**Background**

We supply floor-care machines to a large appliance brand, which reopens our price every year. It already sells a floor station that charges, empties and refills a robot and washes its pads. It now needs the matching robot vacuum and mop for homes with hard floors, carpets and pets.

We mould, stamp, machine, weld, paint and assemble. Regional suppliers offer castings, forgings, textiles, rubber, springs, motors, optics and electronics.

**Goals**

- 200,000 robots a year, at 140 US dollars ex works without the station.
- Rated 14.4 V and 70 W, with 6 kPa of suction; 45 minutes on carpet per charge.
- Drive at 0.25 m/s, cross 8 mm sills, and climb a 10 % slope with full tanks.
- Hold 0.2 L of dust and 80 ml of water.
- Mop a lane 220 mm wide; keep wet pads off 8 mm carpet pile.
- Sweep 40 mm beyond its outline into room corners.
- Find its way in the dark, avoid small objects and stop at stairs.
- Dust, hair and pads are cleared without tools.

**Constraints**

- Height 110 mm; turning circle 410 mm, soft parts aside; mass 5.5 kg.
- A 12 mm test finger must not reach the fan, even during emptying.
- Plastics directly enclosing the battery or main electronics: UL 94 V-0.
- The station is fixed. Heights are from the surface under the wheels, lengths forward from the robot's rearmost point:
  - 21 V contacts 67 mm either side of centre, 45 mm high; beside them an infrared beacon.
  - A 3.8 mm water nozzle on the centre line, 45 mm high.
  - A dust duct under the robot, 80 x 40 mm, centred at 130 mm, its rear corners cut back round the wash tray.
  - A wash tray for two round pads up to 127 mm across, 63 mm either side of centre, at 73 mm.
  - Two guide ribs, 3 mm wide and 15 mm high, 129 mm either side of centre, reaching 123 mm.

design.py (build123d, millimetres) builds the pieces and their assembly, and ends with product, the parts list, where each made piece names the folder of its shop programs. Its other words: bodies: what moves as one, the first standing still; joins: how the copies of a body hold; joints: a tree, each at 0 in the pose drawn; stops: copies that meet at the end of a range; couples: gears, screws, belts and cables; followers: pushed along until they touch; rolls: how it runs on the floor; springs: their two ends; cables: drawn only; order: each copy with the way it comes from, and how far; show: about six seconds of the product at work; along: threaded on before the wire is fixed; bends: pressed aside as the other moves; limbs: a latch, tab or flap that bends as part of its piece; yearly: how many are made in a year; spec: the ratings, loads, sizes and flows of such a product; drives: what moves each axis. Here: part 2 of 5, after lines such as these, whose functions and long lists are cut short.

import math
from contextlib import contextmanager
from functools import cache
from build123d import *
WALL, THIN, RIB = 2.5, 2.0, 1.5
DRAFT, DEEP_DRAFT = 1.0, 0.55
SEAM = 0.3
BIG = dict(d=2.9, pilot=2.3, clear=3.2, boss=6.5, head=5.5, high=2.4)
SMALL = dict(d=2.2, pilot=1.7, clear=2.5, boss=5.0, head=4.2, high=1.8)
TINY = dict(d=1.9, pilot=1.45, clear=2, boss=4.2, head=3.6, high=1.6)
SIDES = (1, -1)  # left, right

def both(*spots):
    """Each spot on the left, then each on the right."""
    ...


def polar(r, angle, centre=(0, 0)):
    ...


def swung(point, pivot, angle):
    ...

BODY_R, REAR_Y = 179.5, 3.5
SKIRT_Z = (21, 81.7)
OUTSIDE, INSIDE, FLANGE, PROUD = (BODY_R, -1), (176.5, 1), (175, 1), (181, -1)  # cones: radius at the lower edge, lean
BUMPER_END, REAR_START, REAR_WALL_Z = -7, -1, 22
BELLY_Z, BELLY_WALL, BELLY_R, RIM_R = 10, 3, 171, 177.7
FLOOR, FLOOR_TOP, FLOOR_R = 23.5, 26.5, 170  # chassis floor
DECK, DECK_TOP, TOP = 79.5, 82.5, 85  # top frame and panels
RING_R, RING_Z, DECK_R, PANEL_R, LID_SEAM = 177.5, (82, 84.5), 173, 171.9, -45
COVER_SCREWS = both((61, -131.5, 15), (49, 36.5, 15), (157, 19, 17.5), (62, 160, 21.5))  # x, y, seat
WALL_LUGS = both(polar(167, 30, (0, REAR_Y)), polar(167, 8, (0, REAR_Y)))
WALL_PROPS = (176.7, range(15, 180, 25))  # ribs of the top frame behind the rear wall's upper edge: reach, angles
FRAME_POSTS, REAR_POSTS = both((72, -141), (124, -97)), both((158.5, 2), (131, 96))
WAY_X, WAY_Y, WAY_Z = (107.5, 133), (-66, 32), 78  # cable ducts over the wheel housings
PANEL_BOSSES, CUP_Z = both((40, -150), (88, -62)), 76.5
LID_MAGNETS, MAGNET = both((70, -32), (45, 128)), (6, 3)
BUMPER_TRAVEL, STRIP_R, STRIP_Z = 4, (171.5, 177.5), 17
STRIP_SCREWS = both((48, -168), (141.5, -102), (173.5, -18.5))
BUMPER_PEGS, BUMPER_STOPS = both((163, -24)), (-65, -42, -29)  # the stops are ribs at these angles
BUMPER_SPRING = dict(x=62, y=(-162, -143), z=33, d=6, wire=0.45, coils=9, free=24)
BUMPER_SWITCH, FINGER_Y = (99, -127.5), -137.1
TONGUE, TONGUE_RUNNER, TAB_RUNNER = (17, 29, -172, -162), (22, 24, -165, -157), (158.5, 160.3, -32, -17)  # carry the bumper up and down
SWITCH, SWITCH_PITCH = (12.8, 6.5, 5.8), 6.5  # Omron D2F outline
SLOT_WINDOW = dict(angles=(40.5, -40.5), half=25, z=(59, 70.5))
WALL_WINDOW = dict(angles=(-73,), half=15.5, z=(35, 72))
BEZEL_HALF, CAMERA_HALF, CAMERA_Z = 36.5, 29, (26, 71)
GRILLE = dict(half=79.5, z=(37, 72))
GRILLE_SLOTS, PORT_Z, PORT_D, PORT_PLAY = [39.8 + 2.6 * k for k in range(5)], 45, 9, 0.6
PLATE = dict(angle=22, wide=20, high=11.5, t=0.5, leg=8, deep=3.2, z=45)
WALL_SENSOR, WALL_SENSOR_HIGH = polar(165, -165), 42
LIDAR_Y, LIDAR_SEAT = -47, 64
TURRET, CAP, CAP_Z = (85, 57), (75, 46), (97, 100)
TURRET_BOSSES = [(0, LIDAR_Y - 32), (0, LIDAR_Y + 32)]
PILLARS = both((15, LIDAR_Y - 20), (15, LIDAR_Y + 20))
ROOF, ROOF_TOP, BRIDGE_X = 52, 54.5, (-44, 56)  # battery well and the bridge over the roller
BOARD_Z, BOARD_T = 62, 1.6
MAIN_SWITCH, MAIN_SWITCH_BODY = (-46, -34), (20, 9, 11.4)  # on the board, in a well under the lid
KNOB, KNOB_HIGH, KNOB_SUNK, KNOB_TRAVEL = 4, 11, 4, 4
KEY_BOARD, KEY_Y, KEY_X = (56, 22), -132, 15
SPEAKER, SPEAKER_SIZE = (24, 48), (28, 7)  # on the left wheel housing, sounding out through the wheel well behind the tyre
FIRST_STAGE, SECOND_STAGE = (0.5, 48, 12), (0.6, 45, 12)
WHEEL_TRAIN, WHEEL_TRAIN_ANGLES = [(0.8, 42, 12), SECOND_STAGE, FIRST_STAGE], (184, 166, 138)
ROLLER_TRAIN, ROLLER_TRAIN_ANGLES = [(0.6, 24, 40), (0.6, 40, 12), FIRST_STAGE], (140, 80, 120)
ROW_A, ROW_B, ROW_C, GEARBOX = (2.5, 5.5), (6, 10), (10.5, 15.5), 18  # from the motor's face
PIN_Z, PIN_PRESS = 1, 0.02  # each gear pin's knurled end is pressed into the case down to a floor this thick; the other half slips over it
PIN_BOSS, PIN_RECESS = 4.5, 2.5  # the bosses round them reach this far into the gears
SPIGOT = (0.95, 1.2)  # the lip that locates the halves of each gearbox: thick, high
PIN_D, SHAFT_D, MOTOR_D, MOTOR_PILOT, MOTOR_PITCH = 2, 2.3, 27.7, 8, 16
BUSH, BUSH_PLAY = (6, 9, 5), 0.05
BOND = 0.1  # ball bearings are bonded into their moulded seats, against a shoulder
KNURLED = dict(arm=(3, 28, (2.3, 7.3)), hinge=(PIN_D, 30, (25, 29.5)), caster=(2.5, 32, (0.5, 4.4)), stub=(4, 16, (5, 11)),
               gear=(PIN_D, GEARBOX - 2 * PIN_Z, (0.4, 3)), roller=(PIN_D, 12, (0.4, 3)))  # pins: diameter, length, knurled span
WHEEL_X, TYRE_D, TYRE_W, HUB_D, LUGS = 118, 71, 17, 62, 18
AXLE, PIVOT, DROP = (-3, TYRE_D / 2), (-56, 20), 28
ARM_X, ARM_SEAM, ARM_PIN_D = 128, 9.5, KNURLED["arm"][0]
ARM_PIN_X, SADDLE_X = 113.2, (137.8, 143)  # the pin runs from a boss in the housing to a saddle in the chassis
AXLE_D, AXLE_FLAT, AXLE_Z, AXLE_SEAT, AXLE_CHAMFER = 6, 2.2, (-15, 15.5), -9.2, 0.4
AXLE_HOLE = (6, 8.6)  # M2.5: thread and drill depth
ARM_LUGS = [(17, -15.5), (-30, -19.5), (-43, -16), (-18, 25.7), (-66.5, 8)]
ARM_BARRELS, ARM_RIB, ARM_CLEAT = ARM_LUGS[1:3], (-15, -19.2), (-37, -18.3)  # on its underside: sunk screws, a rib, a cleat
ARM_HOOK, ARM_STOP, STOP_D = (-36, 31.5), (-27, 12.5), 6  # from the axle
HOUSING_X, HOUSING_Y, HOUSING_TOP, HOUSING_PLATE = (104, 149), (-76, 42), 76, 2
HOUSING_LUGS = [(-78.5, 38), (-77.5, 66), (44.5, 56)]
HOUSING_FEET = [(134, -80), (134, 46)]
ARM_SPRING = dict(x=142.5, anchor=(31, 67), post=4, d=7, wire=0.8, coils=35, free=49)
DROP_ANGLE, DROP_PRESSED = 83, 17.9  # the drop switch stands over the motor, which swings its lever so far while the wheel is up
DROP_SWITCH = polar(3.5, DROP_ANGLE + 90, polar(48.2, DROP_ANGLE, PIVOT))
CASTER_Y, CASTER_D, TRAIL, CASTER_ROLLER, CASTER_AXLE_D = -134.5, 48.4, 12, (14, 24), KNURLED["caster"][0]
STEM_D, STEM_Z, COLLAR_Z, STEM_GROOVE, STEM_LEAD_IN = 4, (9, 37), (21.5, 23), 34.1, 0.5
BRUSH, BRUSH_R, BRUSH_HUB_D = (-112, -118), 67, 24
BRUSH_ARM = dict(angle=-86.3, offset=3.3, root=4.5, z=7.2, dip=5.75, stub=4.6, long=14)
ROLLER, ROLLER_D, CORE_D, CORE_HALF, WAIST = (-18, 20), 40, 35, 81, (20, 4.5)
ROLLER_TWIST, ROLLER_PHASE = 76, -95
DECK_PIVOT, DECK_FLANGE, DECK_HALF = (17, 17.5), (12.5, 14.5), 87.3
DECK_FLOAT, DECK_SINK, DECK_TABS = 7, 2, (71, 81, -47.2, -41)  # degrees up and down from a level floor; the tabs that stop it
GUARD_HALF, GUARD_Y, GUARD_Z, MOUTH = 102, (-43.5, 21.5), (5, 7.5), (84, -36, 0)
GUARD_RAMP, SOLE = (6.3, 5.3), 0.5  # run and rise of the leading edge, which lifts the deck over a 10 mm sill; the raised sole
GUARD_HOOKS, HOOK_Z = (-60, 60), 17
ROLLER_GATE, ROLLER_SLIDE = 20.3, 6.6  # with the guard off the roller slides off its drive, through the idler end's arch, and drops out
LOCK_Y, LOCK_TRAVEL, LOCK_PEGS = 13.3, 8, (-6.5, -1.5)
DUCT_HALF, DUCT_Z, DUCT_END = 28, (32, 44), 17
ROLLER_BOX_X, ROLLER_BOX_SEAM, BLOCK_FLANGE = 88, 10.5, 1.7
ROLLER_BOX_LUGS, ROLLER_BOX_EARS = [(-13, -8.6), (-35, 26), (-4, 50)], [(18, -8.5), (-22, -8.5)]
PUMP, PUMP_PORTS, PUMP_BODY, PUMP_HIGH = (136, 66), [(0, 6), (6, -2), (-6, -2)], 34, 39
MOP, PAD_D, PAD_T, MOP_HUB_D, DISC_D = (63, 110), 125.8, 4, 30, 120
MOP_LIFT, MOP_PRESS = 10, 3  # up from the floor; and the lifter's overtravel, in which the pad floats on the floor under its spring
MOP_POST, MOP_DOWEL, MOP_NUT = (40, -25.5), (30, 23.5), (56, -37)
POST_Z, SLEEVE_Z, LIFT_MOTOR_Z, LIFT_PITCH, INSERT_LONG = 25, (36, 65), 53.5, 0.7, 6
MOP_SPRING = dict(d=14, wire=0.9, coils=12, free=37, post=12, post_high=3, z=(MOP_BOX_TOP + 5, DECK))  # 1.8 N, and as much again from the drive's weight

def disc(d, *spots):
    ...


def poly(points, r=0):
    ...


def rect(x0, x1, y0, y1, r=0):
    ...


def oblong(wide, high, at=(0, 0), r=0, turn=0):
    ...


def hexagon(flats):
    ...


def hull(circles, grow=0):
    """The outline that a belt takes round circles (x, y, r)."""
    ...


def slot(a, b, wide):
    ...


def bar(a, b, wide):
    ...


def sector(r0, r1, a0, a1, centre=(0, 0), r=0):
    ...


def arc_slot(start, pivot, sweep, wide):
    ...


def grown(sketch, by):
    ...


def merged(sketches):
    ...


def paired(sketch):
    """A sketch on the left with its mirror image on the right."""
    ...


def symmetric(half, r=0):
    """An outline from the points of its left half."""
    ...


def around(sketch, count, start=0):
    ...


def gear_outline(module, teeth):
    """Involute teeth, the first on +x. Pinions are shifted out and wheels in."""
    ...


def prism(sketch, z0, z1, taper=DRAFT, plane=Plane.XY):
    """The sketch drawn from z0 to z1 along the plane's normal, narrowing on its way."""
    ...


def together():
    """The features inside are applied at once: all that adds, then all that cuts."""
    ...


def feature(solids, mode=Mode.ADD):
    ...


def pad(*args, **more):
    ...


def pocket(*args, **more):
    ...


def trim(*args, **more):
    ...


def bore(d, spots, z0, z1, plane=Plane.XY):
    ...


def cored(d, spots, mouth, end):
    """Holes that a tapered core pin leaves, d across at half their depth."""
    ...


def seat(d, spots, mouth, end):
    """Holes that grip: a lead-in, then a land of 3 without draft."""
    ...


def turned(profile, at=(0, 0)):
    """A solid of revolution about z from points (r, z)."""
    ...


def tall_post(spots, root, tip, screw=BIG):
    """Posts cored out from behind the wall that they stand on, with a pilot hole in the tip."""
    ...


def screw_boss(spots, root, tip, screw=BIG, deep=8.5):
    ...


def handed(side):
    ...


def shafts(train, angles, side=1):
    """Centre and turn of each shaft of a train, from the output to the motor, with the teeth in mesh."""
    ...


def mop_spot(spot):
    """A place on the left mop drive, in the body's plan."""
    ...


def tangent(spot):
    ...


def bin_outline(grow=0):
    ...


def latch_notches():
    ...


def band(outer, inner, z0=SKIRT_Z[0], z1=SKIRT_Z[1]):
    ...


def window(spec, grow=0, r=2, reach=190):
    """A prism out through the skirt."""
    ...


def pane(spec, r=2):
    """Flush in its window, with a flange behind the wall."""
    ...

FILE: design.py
CAMERA_WINDOW = dict(half=CAMERA_HALF + 1.7, z=(CAMERA_Z[0] - 1.7, CAMERA_Z[1] + 1.7))
BUMPER_WINDOWS = [(angle, spec) for spec in (SLOT_WINDOW, WALL_WINDOW) for angle in spec["angles"]] + [(0, CAMERA_WINDOW)]


def opening(angle, spec, reach=190):  # one end is splayed
    """A window in the bumper, as a slide along y or x leaves it."""
    corners = [swung((s * spec["half"], -math.sqrt(r * r - spec["half"] ** 2)), (0, 0), angle) for s in SIDES for r in (INSIDE[0], BODY_R)]
    across, plane = (0, Plane.XZ) if abs(angle) < 45 else (1, Plane.YZ)
    span, way = [corner[across] for corner in corners], 1 - 2 * across
    return prism(rect(min(span), max(span), *spec["z"], 1.2), way * 110, way * reach, 0, plane)[0]


def make_bumper():
    x, y, z = BUMPER_SPRING["x"], BUMPER_SPRING["y"][0], BUMPER_SPRING["z"]
    inside = disc(2 * INSIDE[0] + 2)
    with BuildPart() as p:
        add(band(OUTSIDE, INSIDE))
        trim(rect(-190, 190, -190, BUMPER_END), SKIRT_Z[0], 90, DEEP_DRAFT)
        pad(merged(slot(s, (s[0] * 1.01, s[1] * 1.01), SMALL["boss"]) for s in STRIP_SCREWS), SKIRT_Z[0], 29)  # bosses
        pad(sector(FLOOR_R, INSIDE[0] + 1, -109, -71) + paired(rect(*TONGUE)), SKIRT_Z[0], FLOOR - 0.4, 0)  # sill, with tongues under the chassis
        pad(paired(merged(bar(polar(FLOOR_R, a), polar(INSIDE[0] + 1, a), 1.8) for a in BUMPER_STOPS)), SKIRT_Z[0], FLOOR_TOP, DEEP_DRAFT)
        cored(SMALL["pilot"], STRIP_SCREWS, SKIRT_Z[0], 27.5)
        seats = rect(x - 4, x + 4, y - 2.2, y) + rect(x - 4, x - 2, y - 8, y - 1)
        pad(paired(seats + rect(BUMPER_SWITCH[0] - 5, BUMPER_SWITCH[0] - 3, -152, FINGER_Y)) & inside, SKIRT_Z[0], z + 5, DEEP_DRAFT)
        pad(disc(4.2, *both((x, z))), -y + 1, -y - 4, 3, Plane.XZ)
        add([opening(angle, spec) for angle, spec in BUMPER_WINDOWS], mode=Mode.SUBTRACT)
    return p.part


def make_bumper_strip():
    x, y = BUMPER_PEGS[0]
    with BuildPart() as p:
        add(turned([(STRIP_R[0], STRIP_Z), (STRIP_R[1] - 1.5, STRIP_Z), (STRIP_R[1], STRIP_Z + 2), (STRIP_R[1], SKIRT_Z[0]),
                    (STRIP_R[0] - 0.1, SKIRT_Z[0])]).rotate(Axis.Z, 90))
        trim(rect(-190, 190, -190, BUMPER_END - 0.5), SKIRT_Z[0], STRIP_Z)
        pad(rect(-BEZEL_HALF, BEZEL_HALF, -190, -160) & sector(175.5, PROUD[0] - 0.3, -120, -60), SKIRT_Z[0], STRIP_Z + 1.5, 10)
        pad(paired(rect(x - 5, 175, y - 10, y + 5, 2)) & disc(2 * STRIP_R[0] + 2), SKIRT_Z[0], STRIP_Z + 1.5)  # tabs with the slots that guide and stop it
        pocket(merged(slot((x, y), (x, y - BUMPER_TRAVEL + 0.4), 4.4).moved(Pos(0, -0.2)) for x, y in BUMPER_PEGS), STRIP_Z, SKIRT_Z[0], 0)
        pocket(merged(oblong(5.4, 12, s, turn=tangent(s)) for s in STRIP_SCREWS), STRIP_Z, STRIP_Z + THIN, 0)
        bore(SMALL["clear"], STRIP_SCREWS, STRIP_Z, SKIRT_Z[0])
    return p.part


def make_slot_window():
    with BuildPart() as p:
        pane(SLOT_WINDOW)
    return p.part


def make_wall_window():
    with BuildPart() as p:
        pane(WALL_WINDOW)
    return p.part


def make_camera_bezel():
    face = rect(-BEZEL_HALF, BEZEL_HALF, SKIRT_Z[0], RING_Z[1])
    with BuildPart() as p:
        add(band(PROUD, OUTSIDE, SKIRT_Z[0], RING_Z[1]) & prism(face, 170, 190, 0, Plane.XZ)[0])
        add(band(PROUD, INSIDE, RING_Z[0], RING_Z[1]) & prism(face, 170, 190, 0, Plane.XZ)[0])
        add(band(PROUD, INSIDE) & window(CAMERA_WINDOW, -0.15))
        pocket(rect(-CAMERA_HALF - 0.2, CAMERA_HALF + 0.2, *CAMERA_Z, 1), 182, 172, DRAFT, Plane.XZ)
    return p.part


def make_rear_wall():
    lugs, eyes = ([(x, REAR_Y - y) for x, y, *_ in spots] for spots in (WALL_LUGS, [s for s in COVER_SCREWS if s[1] > MOP[1]]))
    tabs, end = lambda spots, wide: merged(slot(s, (s[0] * 1.1, s[1] * 1.1), wide) for s in spots), REAR_Y - REAR_START
    with BuildPart() as p:
        add(band(OUTSIDE, INSIDE, REAR_WALL_Z))
        trim(symmetric([(190, -190), (190, end - 10.5), (INSIDE[0] + 1.3, end)]), REAR_WALL_Z, 90, DEEP_DRAFT)
        add(turned([(BODY_R - 1.5, REAR_WALL_Z), (BODY_R + 1, REAR_WALL_Z), (BODY_R + 1, REAR_WALL_Z + 2.5)]), mode=Mode.SUBTRACT)
        pad(tabs(lugs, 9) + tabs(eyes, 16) & disc(2 * INSIDE[0] + 2), REAR_WALL_Z, FLOOR, 0)  # the eyes go round the rear cover screws' bosses
        pocket(disc(BIG["clear"], *lugs) + disc(10.3, *eyes), REAR_WALL_Z, FLOOR, 0)
        add(window(GRILLE, r=3), mode=Mode.SUBTRACT)
    return p.part


def plate_place(side):
    """A charging plate's face on the grille: x along it, z outward."""
    return Rot(0, 0, side * PLATE["angle"]) * Location(Plane.XZ.offset(BODY_R + 0.1)) * Pos(0, PLATE["z"])


def make_rear_grille():
    wide, high, t = PLATE["wide"], PLATE["high"], PLATE["t"]
    with BuildPart() as p:
        pane(GRILLE, 3)
        add(band((BODY_R - THIN, -1), (170, 1)) & window(GRILLE, -THIN, 3), mode=Mode.SUBTRACT)
        add(band(OUTSIDE, FLANGE) & prism(disc(15, (0, PORT_Z)), 170, 185, 0, Plane.XZ)[0])
        pocket(paired(merged(slot((math.sqrt(8.8**2 - (z - PORT_Z) ** 2), z), (54, z), 1.4) for z in GRILLE_SLOTS)), 160, 190, 0, Plane.XZ)
        pocket(disc(12.5, (0, PORT_Z)), BODY_R + 0.5, BODY_R - 2, 30, Plane.XZ)
        bore(PORT_D + 2 * PORT_PLAY, [(0, PORT_Z)], 170, 185, Plane.XZ)  # clear of the valve, which the chassis carries
        for side in SIDES:
            x = side * BODY_R * math.sin(math.radians(PLATE["angle"]))
            add(plate_place(side) * prism(oblong(wide + 2, high + 1), -PLATE["deep"] + t, -1.5, 0)[0])
            add(plate_place(side) * prism(oblong(wide + 1, high + 0.4), 2, -t, 0)[0], mode=Mode.SUBTRACT)
            pocket(merged(oblong(PLATE["leg"] + 1.5, 1.4, (x - side * 0.6, PLATE["z"] + s * (high / 2 - 0.5))) for s in SIDES), 150, 190, 0, Plane.XZ)
    return p.part


def make_charging_plate(clinched=True):
    """Its two legs pass through the grille and are folded over behind it."""
    high, deep, t, lip = PLATE["high"] / 2, PLATE["deep"], PLATE["t"], 2.4
    reach = deep if clinched else deep + lip - 1.83 * t
    with BuildPart() as p:
        outer, inner = rect(-high, high, -reach - (0 if clinched else 5), 0, 2 * t), rect(t - high, high - t, t - reach - (0 if clinched else 5), -t,
                t)
        gap = rect(lip - high, high - lip, -10, -1) if clinched else rect(-10, 10, -20, -reach)
        pad(outer - inner - gap, -PLATE["leg"] / 2, PLATE["leg"] / 2, 0, Plane.YZ)
        pad(oblong(PLATE["wide"], 2 * high, r=1) - merged(oblong(PLATE["leg"] + 2, 3, (0, s * high)) for s in SIDES), -t, 0, 0)
    return p.part


# ---- Top
def plan(r):
    return slot((0, 0), (0, REAR_Y), 2 * r)

def turret_outline(size, grow=0):
    reach = (size[0] - size[1]) / 2
    return slot((0, LIDAR_Y - reach), (0, LIDAR_Y + reach), size[1] + 2 * grow)


def make_top_frame():
    cups, posts = PANEL_BOSSES + TURRET_BOSSES, both(mop_spot(MOP_POST))
    with BuildPart() as p:
        pad(plan(DECK_R), DECK, DECK_TOP, 0)
        pad(plan(RING_R), *RING_Z, DEEP_DRAFT)
        pocket(plan(PANEL_R + 0.1), RING_Z[1], DECK_TOP, 20)
        pocket(rect(-BEZEL_HALF - 1, BEZEL_HALF + 1, -190, -160) - disc(2 * DECK_R - 0.2), DECK, TOP, 0)
        pocket(rect(-22, 22, 170, 190) & plan(RING_R - 2), TOP, DECK_TOP + 0.5, 0)
        pocket(paired(rect(DECK_R + 0.3, 190, BUMPER_END, REAR_START)), RING_Z[0], TOP, 0)
        # Posts, cups and ribs underneath
        pad(merged(bar(*[polar(r, a, (0, REAR_Y)) for r in (DECK_R - 1, WALL_PROPS[0])], 1.8) for a in WALL_PROPS[1]), RING_Z[0], DECK, 5)
        pad(disc(MOP_SPRING["post"], *both(MOP)) - disc(7, *both(MOP)), DECK, DECK - 4, 10)
        well_z = BOARD_Z + BOARD_T + MAIN_SWITCH_BODY[2] + SEAM
        pad(oblong(24, 18, MAIN_SWITCH, 4), DECK, well_z)
        pocket(oblong(20, 14, MAIN_SWITCH, 2), DECK_TOP, well_z + THIN)
        pad(paired(merged([*[rect(x - 1.8, x, *WAY_Y) for x in WAY_X], rect(72, 73.8, 20, 58), rect(140, 141.8, -70, 80), rect(52, 104, 91, 92.8)])),
            DECK, HOUSING_TOP + 0.3)
        pad(disc(3.6, (PUMP[0], PUMP[1] - 8)), DECK, FLOOR_TOP + PUMP_BODY + 0.1)  # these two keep the pump and the wall sensor in their seats
        pad(oblong(10, 1.9, polar(-2, tangent(WALL_SENSOR) - 90, WALL_SENSOR), turn=tangent(WALL_SENSOR)), DECK, FLOOR_TOP + WALL_SENSOR_HIGH + 0.1)
        tall_post(FRAME_POSTS, DECK, FLOOR_TOP)
        pad(disc(10.4, *REAR_POSTS), DECK, CUP_Z - THIN)
        pocket(disc(6.6, *REAR_POSTS), DECK_TOP, CUP_Z)
        pad(disc(9.4, *cups), DECK, CUP_Z - THIN)
        pocket(disc(5.8, *cups), DECK_TOP, CUP_Z)
        pad(disc(13, *LID_MAGNETS), DECK, 78)
        pad(disc(9.6, *LID_MAGNETS), 78, DECK_TOP - 2 * MAGNET[1] - RIB)
        pocket(disc(9.6, *LID_MAGNETS), DECK_TOP, DECK_TOP - MAGNET[1], 0)
        bore(MAGNET[0] + 0.1, LID_MAGNETS, DECK_TOP, DECK_TOP - 2 * MAGNET[1])
        pad(disc(10.5, *posts), DECK, SLEEVE_Z[1] + MOP_LIFT)
        bore(BUSH[0] + 0.15, posts, SLEEVE_Z[1] + MOP_LIFT, DECK + 1)
        pad(oblong(KEY_BOARD[0] + 4, KEY_BOARD[1] + 4, (0, KEY_Y), 2), DECK, DECK - 1)
        pocket(oblong(KEY_BOARD[0] + 0.4, KEY_BOARD[1] + 0.4, (0, KEY_Y), 1), DECK_TOP, DECK_TOP - BOARD_T, 0)
        pocket(merged([bin_outline(0.9), latch_notches(), disc(38, (0, LIDAR_Y)), oblong(KEY_BOARD[0] - 5, KEY_BOARD[1] - 2, (0, KEY_Y), 1),
                       oblong(KNOB + KNOB_TRAVEL + 1.6, KNOB + 1.6, MAIN_SWITCH, 0.6),
                       disc(SMALL["clear"], *cups), disc(BIG["clear"], *REAR_POSTS)]), 70, TOP, 0)
    return p.part


def top_panel(y0, y1):
    pad(plan(PANEL_R), TOP, DECK_TOP, 20)
    trim(rect(-190, 190, y0, y1) - turret_outline(TURRET, SEAM), DECK_TOP, TOP, 0)


def make_front_panel():
    with BuildPart() as p:
        top_panel(-190, LID_SEAM - SEAM)
        screw_boss(PANEL_BOSSES, DECK_TOP, CUP_Z, SMALL, 6)
        pocket(disc(9, *both((KEY_X, KEY_Y))), TOP, TOP - 0.2, 30)  # the two touch keys
    return p.part


def make_lid():
    with BuildPart() as p:
        top_panel(LID_SEAM + SEAM, 190)
        pad(disc(9.2, *LID_MAGNETS), DECK_TOP, DECK_TOP - MAGNET[1])
        bore(MAGNET[0] + 0.1, LID_MAGNETS, DECK_TOP - MAGNET[1], DECK_TOP)
    return p.part


def make_turret():
    with BuildPart() as p:
        pad(turret_outline(TURRET), DECK_TOP, TOP)
        pad(disc(40.6, (0, LIDAR_Y)), TOP, TOP + 1.5, 10)
        pad(merged(oblong(3, 4.6, s, 1, tangent((s[0], s[1] - LIDAR_Y))) for s in PILLARS), TOP, CAP_Z[0])
        pad(disc(2, *PILLARS), CAP_Z[0], CAP_Z[0] + 1.4, 0)
        screw_boss(TURRET_BOSSES, DECK_TOP, CUP_Z, SMALL, 6)
        cored(37, [(0, LIDAR_Y)], DECK_TOP, TOP + 1.5)
    return p.part


def make_turret_cap():
    with BuildPart() as p:
        pad(turret_outline(CAP), *CAP_Z, 3)
        fillet(p.edges().group_by(Axis.Z)[-1], 1)
        pocket(turret_outline(CAP, -1.6) - disc(7.6, *PILLARS), CAP_Z[0], CAP_Z[0] + 1.2, 0)
        bore(2.05, PILLARS, CAP_Z[0], CAP_Z[0] + 1.5)
    return p.part


# ---- Gears and gearboxes. z runs from the motor's face into the box.
def toothed(module, teeth, row, web=None, hub=7):
    """A row of teeth; a wide wheel is cored down to a web."""
    pad(gear_outline(module, teeth), *row, 0)
    if web:
        ring, deep = disc(module * (teeth - 3.1) - 3.4) - disc(hub), (row[1] - row[0] - web) / 2
        pocket(ring, row[0], row[0] + deep, 3)
        pocket(ring, row[1], row[1] - deep, 3)


def flatted(grow=0):
    return disc(AXLE_D + 2 * grow) & rect(-9, AXLE_FLAT + grow, -9, 9)


def motor_shaft(grow=0):
    return disc(SHAFT_D + 2 * grow) & rect(-9, SHAFT_D / 2 - 0.3 + grow, -9, 9)


def make_motor_pinion():
    with BuildPart() as p:
        toothed(FIRST_STAGE[0], FIRST_STAGE[2], (ROW_A[0] - 0.2, ROW_A[1] + 0.2))
        pocket(motor_shaft(-0.03), 0, GEARBOX, 0)
    return p.part


def make_first_gear():
    with BuildPart() as p, together():
        toothed(*FIRST_STAGE[:2], ROW_A, THIN, 9.5)
        toothed(SECOND_STAGE[0], SECOND_STAGE[2], (ROW_A[1], ROW_B[1] + 0.2))
        bore(PIN_BOSS + 0.5, [(0, 0)], ROW_A[0], ROW_A[0] + PIN_RECESS)
        bore(PIN_D + 0.15, [(0, 0)], 0, GEARBOX)
    return p.part


def make_second_gear():
    with BuildPart() as p, together():
        toothed(*SECOND_STAGE[:2], ROW_B, THIN, 12.5)
        toothed(WHEEL_TRAIN[0][0], WHEEL_TRAIN[0][2], (ROW_B[1], ROW_C[1] + 0.2))
        pocket(disc(9) - disc(4.6), ROW_B[0], ROW_B[0] + 2, 3)
        bore(PIN_BOSS + 0.5, [(0, 0)], ROW_C[1] + 0.2, ROW_C[1] + 0.2 - PIN_RECESS)
        bore(PIN_D + 0.15, [(0, 0)], 0, GEARBOX)
    return p.part


def make_wheel_gear():
    with BuildPart() as p, together():
        toothed(*WHEEL_TRAIN[0][:2], ROW_C, 2.4, 11)
        pad(disc(9), ROW_C[0], ROW_B[1] + 0.1, 0)
        pocket(flatted(-0.03), ROW_C[0], GEARBOX, 0)
        bore(AXLE_D + 0.05, [(0, 0)], 0, ROW_C[0])
    return p.part


def make_idler_gear():
    with BuildPart() as p, together():
        toothed(*ROLLER_TRAIN[1][:2], ROW_B, THIN)
        bore(PIN_D + 0.15, [(0, 0)], 0, GEARBOX)
    return p.part


def make_roller_gear():
    with BuildPart() as p, together():
        toothed(*ROLLER_TRAIN[0][:2], ROW_B)
        pad(disc(10), ROW_B[0], THIN)
        pad(disc(8.02), THIN, -4.3, 0)
        pad(hexagon(6.4), -4.3, -11.5, 3)  # drives the roller's socket
        pad(disc(4), ROW_B[1], ROLLER_BOX_SEAM + THIN, 0)
        pocket(disc(3.4), -11.5, ROW_B[1] - THIN, DEEP_DRAFT)
    return p.part


def rooms(train, angles):
    """The circle that each shaft's largest wheel needs."""
    radii = [module * (teeth + 2) / 2 + 0.9 for module, teeth, _ in train] + [13]
    return [(*centre, r) for (centre, _), r in zip(shafts(train, angles), radii)]


def motor_screws(train, angles):
    return [polar(MOTOR_PITCH / 2, angles[-1] + 90 * s, shafts(train, angles)[-1][0]) for s in SIDES]


def lug_outline(lugs, circles, wide=SMALL["boss"]):
    nearest = lambda lug: min(circles, key=lambda c: math.dist(lug, c[:2]) - c[2])[:2]
    return merged(slot(lug, nearest(lug), wide) for lug in lugs)


def pin_seats(spots, floor, hold):
    """Blind holes that grip the gear pins, from the mouths (x, y, z) to one floor; the land is hold long."""
    r = (PIN_D - PIN_PRESS) / 2
    for x, y, mouth in spots:
        land = floor + math.copysign(hold, mouth - floor)
        feature([turned([(0, mouth), (r + 0.25, mouth), (r, land), (r, floor), (0, floor)], (x, y))], Mode.SUBTRACT)


def pin_holes(spots, outside):
    """Through holes that slip over the gear pins, with a lead-in at each mouth (x, y, z)."""
    r = PIN_D / 2 + 0.025
    for x, y, mouth in spots:
        land = mouth + math.copysign(0.4, outside - mouth)
        feature([turned([(0, mouth), (r + 0.4, mouth), (r, land), (r, outside), (0, outside)], (x, y))], Mode.SUBTRACT)


def pin_bosses(spots, root):
    for x, y, mouth in spots:
        pad(disc(PIN_BOSS, (x, y)), root, mouth, DEEP_DRAFT)


def near_pins(circles):
    """The mouths of the two pin bosses on the motor's side."""
    return [(*circles[1][:2], ROW_B[0] - 0.2), (*circles[2][:2], ROW_A[0] + PIN_RECESS - 0.2)]


def far_pins(circles):
    return [(*circles[1][:2], ROW_C[1] + 0.4 - PIN_RECESS), (*circles[2][:2], ROW_B[1] + 0.4)]


def lip(circles, seam, way):
    pad(hull(circles, SPIGOT[0]) - hull(circles), seam, seam + way * SPIGOT[1], 0)


def rebate(circles, seam):
    pocket(hull(circles, SPIGOT[0] + 0.08), seam, seam - SPIGOT[1] - 0.2, 0)


def motor_wall(train, angles):
    """The motor's seat and the bosses for the two gear pins, on the wall from z = 0 to THIN."""
    pin_bosses(near_pins(rooms(train, angles)), THIN)
    pocket(disc(MOTOR_PILOT + 0.1, shafts(train, angles)[-1][0]) + disc(2.7, *motor_screws(train, angles)), 0, ROW_B[0], 0)


def make_bush():
    inner, outer, long = BUSH
    with BuildPart() as p:
        pad(disc(outer) - disc(inner + BUSH_PLAY), 0, long, 0)
    return p.part


def pin_profile(kind):
    d, long, _ = KNURLED[kind]
    return [(0, 0), (0.4 * d, 0), (d / 2, 0.15 * d), (d / 2, long - 0.15 * d), (0.4 * d, long), (0, long)]


def knurled_pin(kind):
    with BuildPart() as p:
        add(turned(pin_profile(kind)))
    return p.part


def make_stub_pin():
    return knurled_pin("stub")


def make_gear_pin():
    return knurled_pin("gear")


def make_roller_gear_pin():
    return knurled_pin("roller")


# ---- Wheel module. x is the body's y, y its z, and z runs outward.
ARM_ROOMS = rooms(WHEEL_TRAIN, WHEEL_TRAIN_ANGLES)
KNUCKLE = (PIVOT[0] - AXLE[0], PIVOT[1] - AXLE[1])


def make_arm_case(side):
    out = 121.2 - ARM_X
    with BuildPart() as p:
        pad(hull(ARM_ROOMS, THIN) + lug_outline(ARM_LUGS, ARM_ROOMS), ARM_SEAM, 0)
        pad(hull([(*KNUCKLE, 3.2), (-58, 5, 3), (-38, -8, 3)]) + slot(ARM_HOOK, (-38, 20), 7), ARM_SEAM, ARM_SEAM - WALL, 0)
        pad(bar(KNUCKLE, (-54, 2), 1.8), ARM_SEAM, 0)
        pad(disc(7, KNUCKLE), ARM_SEAM, -1)
        pad(disc(5.2, KNUCKLE), -1, out)
        pad(disc(ARM_SPRING["post"], ARM_HOOK), ARM_SEAM, HOUSING_X[1] - ARM_X - 0.7, DEEP_DRAFT)  # the housing plate keeps the spring on it
        pad(bar(ARM_CLEAT, ARM_ROOMS[2][:2], 3), ARM_SEAM, 1)
        pocket(hull(ARM_ROOMS), ARM_SEAM, THIN)
        rebate(ARM_ROOMS, ARM_SEAM)
        pad(disc(13), THIN, ROW_B[1])
        pad(disc(13), 0, -9)
        cored(BUSH[0] + 1.5, [(0, 0)], ROW_B[1], -9)
        seat(BUSH[1] - 0.06, [(0, 0)], -9, -9 + BUSH[2])
        seat(BUSH[1] - 0.06, [(0, 0)], ROW_B[1], ROW_B[1] - BUSH[2])
        motor_wall(WHEEL_TRAIN, WHEEL_TRAIN_ANGLES)
        pin_seats(near_pins(ARM_ROOMS), PIN_Z, 3)
        cored(SMALL["pilot"], ARM_LUGS, ARM_SEAM, 0)
        for end in (out, ARM_SEAM):
            cored(ARM_PIN_D + 0.25, [KNUCKLE], end, 1.5)
        handed(side)
    return p.part


def make_arm_cover(side):
    inside, head = GEARBOX - THIN, ARM_SEAM + THIN
    with BuildPart() as p:
        pad(hull(ARM_ROOMS, THIN), ARM_SEAM, GEARBOX)
        chamfer(p.edges().group_by(Axis.Z)[-1], 1.2)
        pad(lug_outline(ARM_LUGS, ARM_ROOMS), ARM_SEAM, head, 0)
        pad(lug_outline(ARM_BARRELS, ARM_ROOMS, 6.8), ARM_SEAM, GEARBOX - 3.5)
        pad(oblong(4, 3, ARM_RIB, 0.5, -8), ARM_SEAM, GEARBOX - 1.2)
        pad(disc(STOP_D, ARM_STOP), GEARBOX, HOUSING_X[1] + HOUSING_PLATE - ARM_X + 0.3, 0)
        pocket(hull(ARM_ROOMS), ARM_SEAM, inside)
        lip(ARM_ROOMS, ARM_SEAM, -1)
        pin_bosses(far_pins(ARM_ROOMS), inside)
        pad(disc(9), inside, ROW_C[1] + 0.2, 0)
        pocket(disc(2.6, ARM_STOP), inside, GEARBOX + 2.5)
        pin_holes(far_pins(ARM_ROOMS), GEARBOX)
        bore(SMALL["head"] + 0.4, ARM_BARRELS, head, GEARBOX - 3.5)
        bore(SMALL["clear"], ARM_LUGS, ARM_SEAM, GEARBOX)
        handed(side)
    return p.part


def make_left_arm_case():
    return make_arm_case(1)


def make_right_arm_case():
    return make_arm_case(-1)


def make_left_arm_cover():
    return make_arm_cover(1)


def make_right_arm_cover():
    return make_arm_cover(-1)


def make_axle():
    (start, end), (tapped, drilled) = AXLE_Z, AXLE_HOLE
    with BuildPart() as p:
        pad(disc(AXLE_D), start, end, 0)
        chamfer(p.edges().filter_by(GeomType.CIRCLE), AXLE_CHAMFER)
        pocket(rect(AXLE_FLAT, 5, -5, 5), start, AXLE_SEAT, 0)
        pocket(rect(AXLE_FLAT, 5, -5, 5), ROW_C[0], end, 0)
        add(turned([(0, start), (1.25, start), (1.25, start + tapped), (1.02, start + tapped), (1.02, start + drilled - 0.6), (0, start + drilled)]),
            mode=Mode.SUBTRACT)
    return p.part


def make_wheel_hub():
    """z = 0 is the middle of the tyre."""
    half, web, end = TYRE_W / 2, ARM_X + AXLE_Z[0] - WHEEL_X, ARM_X + AXLE_SEAT - WHEEL_X
    with BuildPart() as p:
        pad(disc(HUB_D), 0, half)
        pad(disc(HUB_D), 0, -half)
        pocket(disc(HUB_D - 4.6), half, web)
        pocket(disc(HUB_D - 4.6), -half, web - THIN)
        pad(disc(10.5), web, end)
        pad(around(rect(4.5, HUB_D / 2 - 1.5, -0.7, 0.7), 9), web, end - 1)
        pocket(flatted(0.05), end, web, 0)
        bore(2.7, [(0, 0)], -half, half)
    return p.part


def make_tyre():
    half, deep, notch = TYRE_W / 2, 2.6, 4.2
    cut = poly([(TYRE_D / 2 - deep, -notch / 2 + 0.4), (TYRE_D / 2 + 1, -notch / 2), (TYRE_D / 2 + 1, notch / 2),
                (TYRE_D / 2 - deep, notch / 2 - 0.4)])
    lean = half * math.tan(math.radians(DRAFT))
    with BuildPart() as p:
        add(turned([(HUB_D / 2, 0), (HUB_D / 2 - lean, half), (TYRE_D / 2 - 1, half), (TYRE_D / 2 - 0.15, half - 1), (TYRE_D / 2, 0),
                    (TYRE_D / 2 - 0.15, 1 - half), (TYRE_D / 2 - 1, -half), (HUB_D / 2 - lean, -half)]))
        pocket(around(cut, LUGS, 90 + 90 / LUGS), half, 1)
        pocket(around(cut, LUGS, 90 - 90 / LUGS), -half, -1)
    return p.part


def make_arm_pin():
    return knurled_pin("arm")


def housing_outline(grow=0, low=FLOOR_TOP):
    front, rear, top = HOUSING_Y[0] - grow, HOUSING_Y[1] + grow, HOUSING_TOP + grow
    return rect(front, rear, 0, top, 7 + grow) & rect(-99, 99, low, 99)


def wheel_motor_spot():
    return AXLE[0] + ARM_ROOMS[3][0], AXLE[1] + ARM_ROOMS[3][1]


def drop_switch_hole(side):
    return polar(side * SWITCH_PITCH / 2, DROP_ANGLE + 90, DROP_SWITCH)


def make_wheel_housing(side):
    back, rim = HOUSING_X
    with BuildPart() as p:
        pad(housing_outline(low=20), rim, back, DEEP_DRAFT)
        pad(merged(slot(lug, (lug[0] * 0.9, lug[1]), SMALL["boss"]) for lug in HOUSING_LUGS), rim, rim - 8)
        pad(rect(HOUSING_Y[0] - 8, HOUSING_Y[0] + 1, 20, FLOOR_TOP + WALL + 0.1)
            + rect(HOUSING_Y[1] - 1, HOUSING_Y[1] + 7, 20, FLOOR_TOP + WALL + 0.1), rim, rim - 20, DEEP_DRAFT)
        pocket(housing_outline(-THIN, 10), rim, back + THIN, DEEP_DRAFT)
        pocket(rect(-99, 99, 0, FLOOR_TOP), rim, back, -DEEP_DRAFT)
        pad(merged(rect(y - 3, y + 3, FLOOR_TOP, FLOOR_TOP + 1) for _, y in HOUSING_FEET), HOUSING_FEET[0][0] - 1.5, HOUSING_FEET[0][0] + 1.5, 0)
        pad(hull([(*PIVOT, 3.8), (-66, 28, 2), (-40, 28, 2)]), back, back + THIN, 0)
        pad(disc(7.2, PIVOT), back + THIN, 121, DEEP_DRAFT)
        pad(disc(ARM_SPRING["post"] + 0.7, ARM_SPRING["anchor"]), back + THIN, rim + HOUSING_PLATE, DEEP_DRAFT)
        pad(disc(TINY["d"], drop_switch_hole(-1)), back, back - 3, 0)
        pad(disc(TINY["boss"], drop_switch_hole(1)), back + THIN, back + 4.2)
        cored(0.86 * TINY["d"], [drop_switch_hole(1)], back + 4.2, back)
        pocket(arc_slot(wheel_motor_spot(), PIVOT, -DROP, MOTOR_D + 1.6), back, back + THIN, 0)
        bore(ARM_PIN_D - 0.03, [PIVOT], ARM_PIN_X, 121)
        cored(ARM_PIN_D + 0.5, [PIVOT], back, ARM_PIN_X - THIN)
        cored(SMALL["pilot"], HOUSING_LUGS, rim, rim - 8)
        if side > 0:
            pad(disc(SPEAKER_SIZE[0] + 3.2, SPEAKER) - disc(SPEAKER_SIZE[0] + 0.2, SPEAKER), back, back - WALL, 0)
            bore(7, [SPEAKER, *[polar(8.5, 60 * k, SPEAKER) for k in range(6)]], back, back + THIN)
        pocket(merged(slot((x, y), (x - 10, y), BIG["clear"]) for x, y in HOUSING_FEET), 20, 32, 0, Plane.ZX)
        handed(side)
    return p.part


def make_left_wheel_housing():
    return make_wheel_housing(1)


def make_right_wheel_housing():
    return make_wheel_housing(-1)


def stop_slot():
    """Loose on the stop's sides, and a little shorter for it at both ends."""
    play = 0.13  # degrees
    return arc_slot(swung((AXLE[0] + ARM_STOP[0], AXLE[1] + ARM_STOP[1]), PIVOT, -play), PIVOT, 2 * play - DROP, STOP_D + 0.25)


def make_housing_plate():
    with BuildPart() as p:
        pad(housing_outline() + merged(slot(lug, (lug[0] * 0.9, lug[1]), 8.5) for lug in HOUSING_LUGS), 0, HOUSING_PLATE, 0)
        pocket(stop_slot() + disc(SMALL["clear"], *HOUSING_LUGS) + disc(ARM_SPRING["post"] + 0.1, ARM_SPRING["anchor"]), 0, HOUSING_PLATE, 0)
    return p.part


def spring_tube(spec, long):
    with BuildPart() as p:
        pad(disc(spec["d"]) - disc(spec["d"] - 2 * spec["wire"]), 0, long, 0)
    return p.part


def arm_spring_ends():
    """Each hook bears on the far side of its post."""
    reach = (ARM_SPRING["post"] + ARM_SPRING["wire"]) / 2
    return AXLE[0] + ARM_HOOK[0] - reach, ARM_SPRING["anchor"][0] + reach


def make_arm_spring():
    (front, rear), wire = arm_spring_ends(), ARM_SPRING["wire"]
    long, r = rear - front, (ARM_SPRING["d"] - wire) / 2
    with BuildPart() as p:
        add(Pos(0, 0, 2 * r) * spring_tube(ARM_SPRING, long - 4 * r))
        for middle, coil in ((r, 2 * r), (long - r, long - 2 * r)):
            pad(disc(2 * r, (0, middle)) - disc(2 * r - wire, (0, middle)), -0.3 * wire, 0.3 * wire, 0, Plane.XZ)
            pad(oblong(2 * r, 0.8 * wire), coil - 0.4 * wire, coil + 0.4 * wire, 0)
    return p.part


def make_bumper_spring():
    front, rear = BUMPER_SPRING["y"]
    return spring_tube(BUMPER_SPRING, rear - front)


# ---- Caster, about its stem
CASTER_POCKET = [(-12.7, 4.3), (13.3, 4.3), (13.3, -5), (18.5, -5), (18.5, 11), (14.5, 16), (10, 19.7), (-10, 19.7), (-12.7, 17)]
CLIP_X, CLIP_PEG, CASTER_ROOF = (13.5, 18.1), (15.8, 1), 15


def caster_cone(inset):
    rim, nose = Pos(0, 0, 13 + 0.6 * inset) * disc(CASTER_D - 0.3 - 2 * inset), Pos(0, 8, 4 + inset) * disc(31 - 2 * inset)
    return Solid.make_loft([nose.face().outer_wire(), rim.face().outer_wire()], True)


def make_caster_body():
    radius, stem_seat = CASTER_ROLLER[0] / 2, slot((0, 0), (0, 8), 12)
    axle_groove = rect(-17, -14.4, TRAIL - 1.5, TRAIL + 1.5)
    with BuildPart() as p:
        add(caster_cone(0))
        pad(disc(CASTER_D), 21, 13)
        room = caster_cone(THIN) + prism(disc(CASTER_D - 0.3 - 2 * THIN), 13 + 0.6 * THIN, 21, -DRAFT)[0]
        walls = [*prism(grown(poly(CASTER_POCKET), 1.9) + grown(axle_groove, 1.9), 0, CASTER_ROOF + THIN), *prism(grown(stem_seat, 1.9), 0, 10),
                 *prism(disc(8), 0, COLLAR_Z[0])]
        add(room - walls, mode=Mode.SUBTRACT)
        pad(disc(7.6), 10, COLLAR_Z[0], 0.6)
        pocket(poly(CASTER_POCKET, 1), 3, CASTER_ROOF, DEEP_DRAFT)
        pocket(stem_seat, 3, STEM_Z[0] - 1)
        pocket(axle_groove, 3, CASTER_ROOF)
        pocket(paired(rect(9, 20, 14.5, 25)), 3, radius + 0.5)
        bore(STEM_D - 0.06, [(0, 0)], STEM_Z[0], COLLAR_Z[0])
        cored(STEM_D + 0.3, [(0, 0)], STEM_Z[0] - 1, COLLAR_Z[0] - 6)
        bore(2.5, [CLIP_PEG], 5, CASTER_ROOF + THIN)
        bore(CASTER_AXLE_D - 0.05, [(TRAIL, radius)], -25, -12, Plane.YZ)
    return p.part


def make_caster_clip():
    radius, (x0, x1) = CASTER_ROLLER[0] / 2, CLIP_X
    side = poly([(-2.5, 8.5), (5, 4.8), (12.9, 4.4), (14.2, 6), (14.2, CASTER_ROOF), (-2.5, CASTER_ROOF)], 0.8)
    with BuildPart() as p:
        pad(side, CLIP_PEG[0], x0, 0, Plane.YZ)
        pad(side & rect(-5, 10.8, 0, 20), CLIP_PEG[0], x1, 0, Plane.YZ)
        pocket(rect(4.5, 9, 7.5, 13) + rect(-1, 3, 10, 13), x1, x0 + 1.6, DRAFT, Plane.YZ)
        pad(disc(2.4, CLIP_PEG), CASTER_ROOF, CASTER_ROOF + THIN, 0)
        bore(CASTER_AXLE_D + 0.05, [(TRAIL, radius)], x0, x0 + 1.6, Plane.YZ)
    return p.part


def make_caster_roller():
    r, half = CASTER_ROLLER[0] / 2, CASTER_ROLLER[1] / 2
    with BuildPart() as p:
        add(turned([(0, -half), (r - 1.6, -half), (r - 0.3, 2 - half), (r, 0), (r - 0.3, half - 2), (r - 1.6, half), (0, half)]))
        for end in (half, -half):
            pocket(disc(8.8) - disc(5), end, end / 12, DEEP_DRAFT)
            cored(CASTER_AXLE_D + 0.3, [(0, 0)], end, 0)
    return p.part


def make_caster_axle():
    return knurled_pin("caster")


CLIP_GROOVE = (3.2, 0.65)  # DIN 6799 3.2
STEM = [(0, STEM_Z[0]), (STEM_D / 2 - 0.4, STEM_Z[0]), (STEM_D / 2, STEM_Z[0] + 0.6), (STEM_D / 2, COLLAR_Z[0]), (3.5, COLLAR_Z[0]),
        (3.5, COLLAR_Z[1]), (STEM_D / 2, COLLAR_Z[1]),
        (STEM_D / 2, STEM_Z[1] - 0.4), (STEM_D / 2 - 0.4, STEM_Z[1]), (0, STEM_Z[1])]


def make_caster_stem():
    with BuildPart() as p:
        add(turned(STEM))
        pocket(disc(6) - disc(CLIP_GROOVE[0]), STEM_GROOVE, STEM_GROOVE + CLIP_GROOVE[1], 0)
    return p.part


# ---- Side brush, about its shaft
def arm_place(k):
    """The mouth of the hub's socket k: z runs out along the arm, y upward."""
    a = BRUSH_ARM
    return Rot(0, 0, a["angle"] + 120 * k) * Pos(a["root"], a["offset"], a["z"]) * Rot(0, a["dip"], 0) * Location(Plane.YZ) * Pos(0, 0, 5)


def hub_channels():
    """The arms' seats in the hub, open on top."""
    a, r = BRUSH_ARM, BRUSH_ARM["stub"] / 2
    channel = arm_place(0) * prism(hull([(0, 0, r + 0.02), (0, 12, r + 0.2)]), -7, 0, 0)[0] & Rot(0, 0,
            a["angle"]) * prism(rect(a["root"] - 0.5, 20, -9, 9), 20, 0)[0]
    return [Rot(0, 0, 120 * k) * channel for k in range(3)]

def make_brush_hub():
    a = BRUSH_ARM
    section = hull([(a["offset"], a["z"] - 0.2, 3.7), (a["offset"], 14, 3.85)])
    barrel = prism(section, 0, 12, 0, Plane.YZ)[0] & prism(disc(BRUSH_HUB_D - 1) & rect(a["root"] - 2, a["root"] + 6, -9, 9), 11.5, 0, 2)[0]
    with BuildPart() as p:
        pad(disc(BRUSH_HUB_D), 12.8, 11, 3)
        pad(disc(9.6), 11, 5)
        add([Rot(0, 0, a["angle"] + 120 * k) * barrel for k in range(3)])
        add(hub_channels() + [arm_place(k) * prism(disc(7.6), 0, 4, 0)[0] for k in range(3)], mode=Mode.SUBTRACT)
        pocket(oblong(4.6, 4.6), 12.8, 8.5, DEEP_DRAFT)
        bore(MAGNET[0] + 0.1, [(0, 0)], 0, 8.5)  # the magnet goes in from below, up to the shoulder round the square
    return p.part


def make_brush_arm():
    stub, end = BRUSH_ARM["stub"] / 2, BRUSH_ARM["long"] - 5
    with BuildPart() as p:
        add(turned([(0, -5), (stub - 0.3, -5), (stub, -4.5), (stub, 0), (3.5, 0), (3.5, 2), (2.4, 4), (2.1, end), (1.4, end), (1.4, 1.5), (0, 1.5)]))
    return p.part


def make_bristle_tuft():
    start, end, count = BRUSH_ARM["long"] - 5, BRUSH_R - BRUSH_ARM["root"] - 5.3, 5
    with BuildPart() as p:
        pad(disc(2.9), 1.5, start + 1, 0)
        for k in range(count):
            out = k - (count - 1) / 2
            tip, lift = 1.5 * out, 0.5 * (k % 2) - 0.25
            strand = poly([(0.5 * out - 0.36, start), (0.5 * out + 0.36, start), (tip + 0.55, end - abs(out) / 2), (tip - 0.55, end - abs(out) / 2)])
            pad(strand, lift - 0.7, lift + 0.7, 0, Plane.XZ)
    return p.part


# ---- Roller deck
ROLLER_ROOMS = rooms(ROLLER_TRAIN, ROLLER_TRAIN_ANGLES)


def arch(r, low):
    """The roller chamber seen along x, leaning out toward the floor."""
    y, z = ROLLER
    return hull([(y, z, r), (y, z - 40, r + 1.2)]) & rect(-60, 30, low, 60)


def over_guard(gap):
    """The room above the guard, seen along x."""
    front, (run, rise), z = GUARD_Y[0], GUARD_RAMP, GUARD_Z[1] + gap
    return poly([(front, z + rise), (front + run, z), (30, z), (30, 60), (front, 60)])


def deck_tab():
    """Seen along x. Off the floor the deck rests on the bottom cover by two of these."""
    tip, root = DECK_TABS[2:]
    z = swung((tip, BELLY_Z + BELLY_WALL), DECK_PIVOT, -DECK_SINK)[1]
    return poly([(tip, z), (tip + 2.7, z), (root - 1.2, DECK_FLANGE[0]), (root, DECK_FLANGE[0]), (root, z + THIN), (tip, z + THIN)])


def duct(grow=0):
    return rect(-DUCT_HALF - grow, DUCT_HALF + grow, DUCT_Z[0] - grow, DUCT_Z[1] + grow, 3 + grow)


def deck_ears():
    return [(ROLLER[0] - x, ROLLER[1] + y) for x, y in ROLLER_BOX_EARS]


def make_deck():
    y, z = ROLLER
    r, (low, high), half = ROLLER_D / 2 + THIN, DECK_FLANGE, DECK_HALF
    ear_x = ROLLER_BOX_X + ROLLER_BOX_SEAM - WALL
    with BuildPart() as p:
        pad(arch(r + THIN, low), -half, half, 0, Plane.YZ)
        trim(rect(-half, half, -60, 30), low, 60, DEEP_DRAFT)
        pad(rect(-half, half, y - r - 2.25, y + r + 2.25), low, GUARD_Z[1])
        trim(over_guard(0), -half - 1, half + 1, 0, Plane.YZ)
        pad(rect(-half, half, 5, 21) + rect(-95.5, 95.5, 13, 21), low, high, 0)
        add([s & prism(deck_tab(), -half, half, 0, Plane.YZ)[0] for s in prism(paired(rect(*DECK_TABS[:2], -50, -30)), low, 20)])
        pocket(poly([(7, high), (22, high - 0.3), (22, high)]), -DUCT_HALF - 4, DUCT_HALF + 4, 0, Plane.YZ)
        pad(paired(rect(93, 95.5, 13.5, 20.5)), high, DECK_PIVOT[1] + 3)
        pad(paired(rect(78, 94, DECK_PIVOT[0] - 1.1, DECK_PIVOT[0] + 1.1)), high, high + 4)
        for s in SIDES:
            pad(disc(4, DECK_PIVOT), s * 95, s * 102.5, 0, Plane.YZ)
        pad(merged(slot((v, w), (v, low), 6) for v, w in deck_ears()), -half + 1, -ear_x, 0, Plane.YZ)
        pad(duct(THIN + 0.3), 16, -DUCT_END, DEEP_DRAFT, Plane.XZ)
        pad(rect(38, 40, y - 1, y + 1), z + r, z + r + THIN + deck_stop(), 0)
        add(prism(arch(r, 0), -half, half, 0, Plane.YZ)[0] & prism(rect(2.7 - half, half - 2.7, -60, 30), GUARD_Z[1], 60, DEEP_DRAFT)[0],
            mode=Mode.SUBTRACT)
        pocket(duct(), -DUCT_END, 13, DEEP_DRAFT, Plane.XZ)
        pocket(arch(ROLLER_GATE, 0), 80, half + 1, 0, Plane.YZ)
        bore(20.3, [ROLLER], -80, -half - 1, Plane.YZ)
        pocket(disc(BIG["pilot"] + 0.1, *deck_ears()), -ear_x, -half + 1, DEEP_DRAFT, Plane.YZ)
        pocket(rect(-21, 6, LOCK_Y - 4.15, LOCK_Y + 4.15), low, high, 0)
        pocket(merged(rect(x - 5, x + 5, HOOK_Z, HOOK_Z + 3.5) for x in GUARD_HOOKS), 38, 45, 0, Plane.XZ)
    return p.part


def deck_stop():
    """How high the stop stands on the chamber to meet the bridge at the end of the float."""
    top = (ROLLER[0] - 1, ROLLER[1] + ROLLER_D / 2 + 2 * THIN)
    return (ROOF - swung(top, DECK_PIVOT, -DECK_FLOAT)[1]) / math.cos(math.radians(DECK_FLOAT))


def make_roller_gear_case():
    seam = ROLLER_BOX_SEAM
    with BuildPart() as p:
        pad(hull(ROLLER_ROOMS, THIN) + lug_outline(ROLLER_BOX_LUGS, ROLLER_ROOMS), seam, 0)
        pad(lug_outline(ROLLER_BOX_EARS, ROLLER_ROOMS, 6.6), seam, seam - WALL, 0)
        pad(disc(20.1), 0, -4)
        pocket(hull(ROLLER_ROOMS), seam, THIN)
        rebate(ROLLER_ROOMS, seam)
        bore(13.6, [(0, 0)], -4, THIN)
        bore(16 + BOND, [(0, 0)], -3, THIN)
        motor_wall(ROLLER_TRAIN, ROLLER_TRAIN_ANGLES)
        pin_seats(near_pins(ROLLER_ROOMS), PIN_Z, 3)
        cored(SMALL["pilot"], ROLLER_BOX_LUGS, seam, 0)
        bore(BIG["clear"], ROLLER_BOX_EARS, seam, seam - WALL)
    return p.part


def make_roller_gear_cover():
    seam = ROLLER_BOX_SEAM
    with BuildPart() as p:
        pad(hull(ROLLER_ROOMS, THIN) + lug_outline(ROLLER_BOX_LUGS, ROLLER_ROOMS), seam, seam + THIN, 0)
        lip(ROLLER_ROOMS, seam, -1)
        pad(disc(5, *ROLLER_ROOMS[1:3]) + disc(7), seam, ROW_B[1] + 0.3, 0)
        pad(disc(PIN_BOSS, *ROLLER_ROOMS[1:3]), seam + THIN, seam + THIN + 1, 0)
        pin_holes([(x, y, ROW_B[1] + 0.3) for x, y, _ in ROLLER_ROOMS[1:3]], seam + THIN + 1)
        pocket(disc(4.2) + disc(SMALL["clear"], *ROLLER_BOX_LUGS), 0, seam + THIN, 0)
    return p.part


def twisted(section, start, end):
    """A section carried along one half of the roller, turning as it goes."""
    face = (Pos(0, 0, start) * section).face()
    return Solid.extrude_linear_with_rotation(face, (0, 0, start), (0, 0, end - start), ROLLER_TWIST)


def make_roller_core():
    r, waist = CORE_D / 2, WAIST[0] / 2
    ridge = Rot(0, 0, 90 - ROLLER_TWIST / 2) * poly([(r - 1, -4), (r + 1.3, -0.7), (r + 1.3, 0.7), (r - 1, 4)])
    with BuildPart() as p:
        add(turned([(0, 0), (waist, 0), (waist, WAIST[1] - 1), (r, WAIST[1]), (r, CORE_HALF), (0, CORE_HALF)]))
        add([twisted(Rot(0, 0, turn) * ridge, WAIST[1] + 0.5, CORE_HALF - 0.5) for turn in (0, 180)])
        pocket(disc(CORE_D - 3.6), CORE_HALF, WAIST[1] + THIN, DEEP_DRAFT)
        pocket(disc(WAIST[0] - 4), WAIST[1] + THIN, 1)
        mirror(about=Plane.XY)
    return p.part


def make_pile_strip(side):
    with BuildPart() as p:
        add(twisted(sector(CORE_D / 2, ROLLER_D / 2, -ROLLER_TWIST / 2 - 7, -ROLLER_TWIST / 2 + 7), WAIST[1] + 0.5, CORE_HALF))
        if side < 0:
            mirror(about=Plane.XY, mode=Mode.REPLACE)
    return p.part


def roller_cap():
    pad(disc(CORE_D - 1), CORE_HALF, CORE_HALF + 1.8, 0)
    pad(disc(CORE_D - 3.65), CORE_HALF, CORE_HALF - 7)
    pocket(disc(CORE_D - 6.8), CORE_HALF - 7, CORE_HALF)
    pad(around(rect(4, CORE_D / 2 - 3, -0.6, 0.6), 4, 45), CORE_HALF, CORE_HALF - 5)


def make_drive_cap():
    with BuildPart() as p:
        roller_cap()
        pad(disc(11), CORE_HALF, CORE_HALF - 7.5)
        pocket(hexagon(6.6), CORE_HALF + 1.8, CORE_HALF - 5.5)
        pocket(disc(8.4), CORE_HALF + 1.8, CORE_HALF + 0.8, 45)
    return p.part


def make_idler_cap():
    with BuildPart() as p:
        roller_cap()
        pad(disc(8.6), CORE_HALF, CORE_HALF - 8)
        pad(disc(5.9), CORE_HALF + 1.8, CORE_HALF + 3.5)
        seat(3.94, [(0, 0)], CORE_HALF + 3.5, CORE_HALF - 1.5)
        cored(4.4, [(0, 0)], CORE_HALF - 8, CORE_HALF - 1.5)
    return p.part


def make_bearing_block():
    """It closes the arch at the deck's idler end, and comes out with the roller."""
    seat_x, end = CORE_HALF + 3.5, DECK_HALF + 0.05
    outline = lambda inset: arch(ROLLER_GATE - 0.15 - inset, 0) & over_guard(0.1 + max(inset, 0))
    with BuildPart() as p:
        pad(outline(0), end, seat_x, 0, Plane.YZ)
        pad(outline(-1.8), end, end + BLOCK_FLANGE, 0, Plane.YZ)
        pocket(outline(1.8), end + BLOCK_FLANGE, seat_x + THIN, 0, Plane.YZ)
        pad(disc(13, ROLLER), seat_x + THIN, seat_x + 7, DRAFT, Plane.YZ)
        pad(disc(13, ROLLER), seat_x, seat_x - 1.3, 0, Plane.YZ)
        bore(8.96, [ROLLER], CORE_HALF, seat_x + 4, Plane.YZ)
        bore(7, [ROLLER], CORE_HALF, seat_x + 5.3, Plane.YZ)
    return p.part


def guard_section(low=0):
    (front, rear), (run, rise), z = GUARD_Y, GUARD_RAMP, GUARD_Z[0] + low
    return [(front, z + rise), (front + run, z), (11, z), (rear, z + 4.3)]
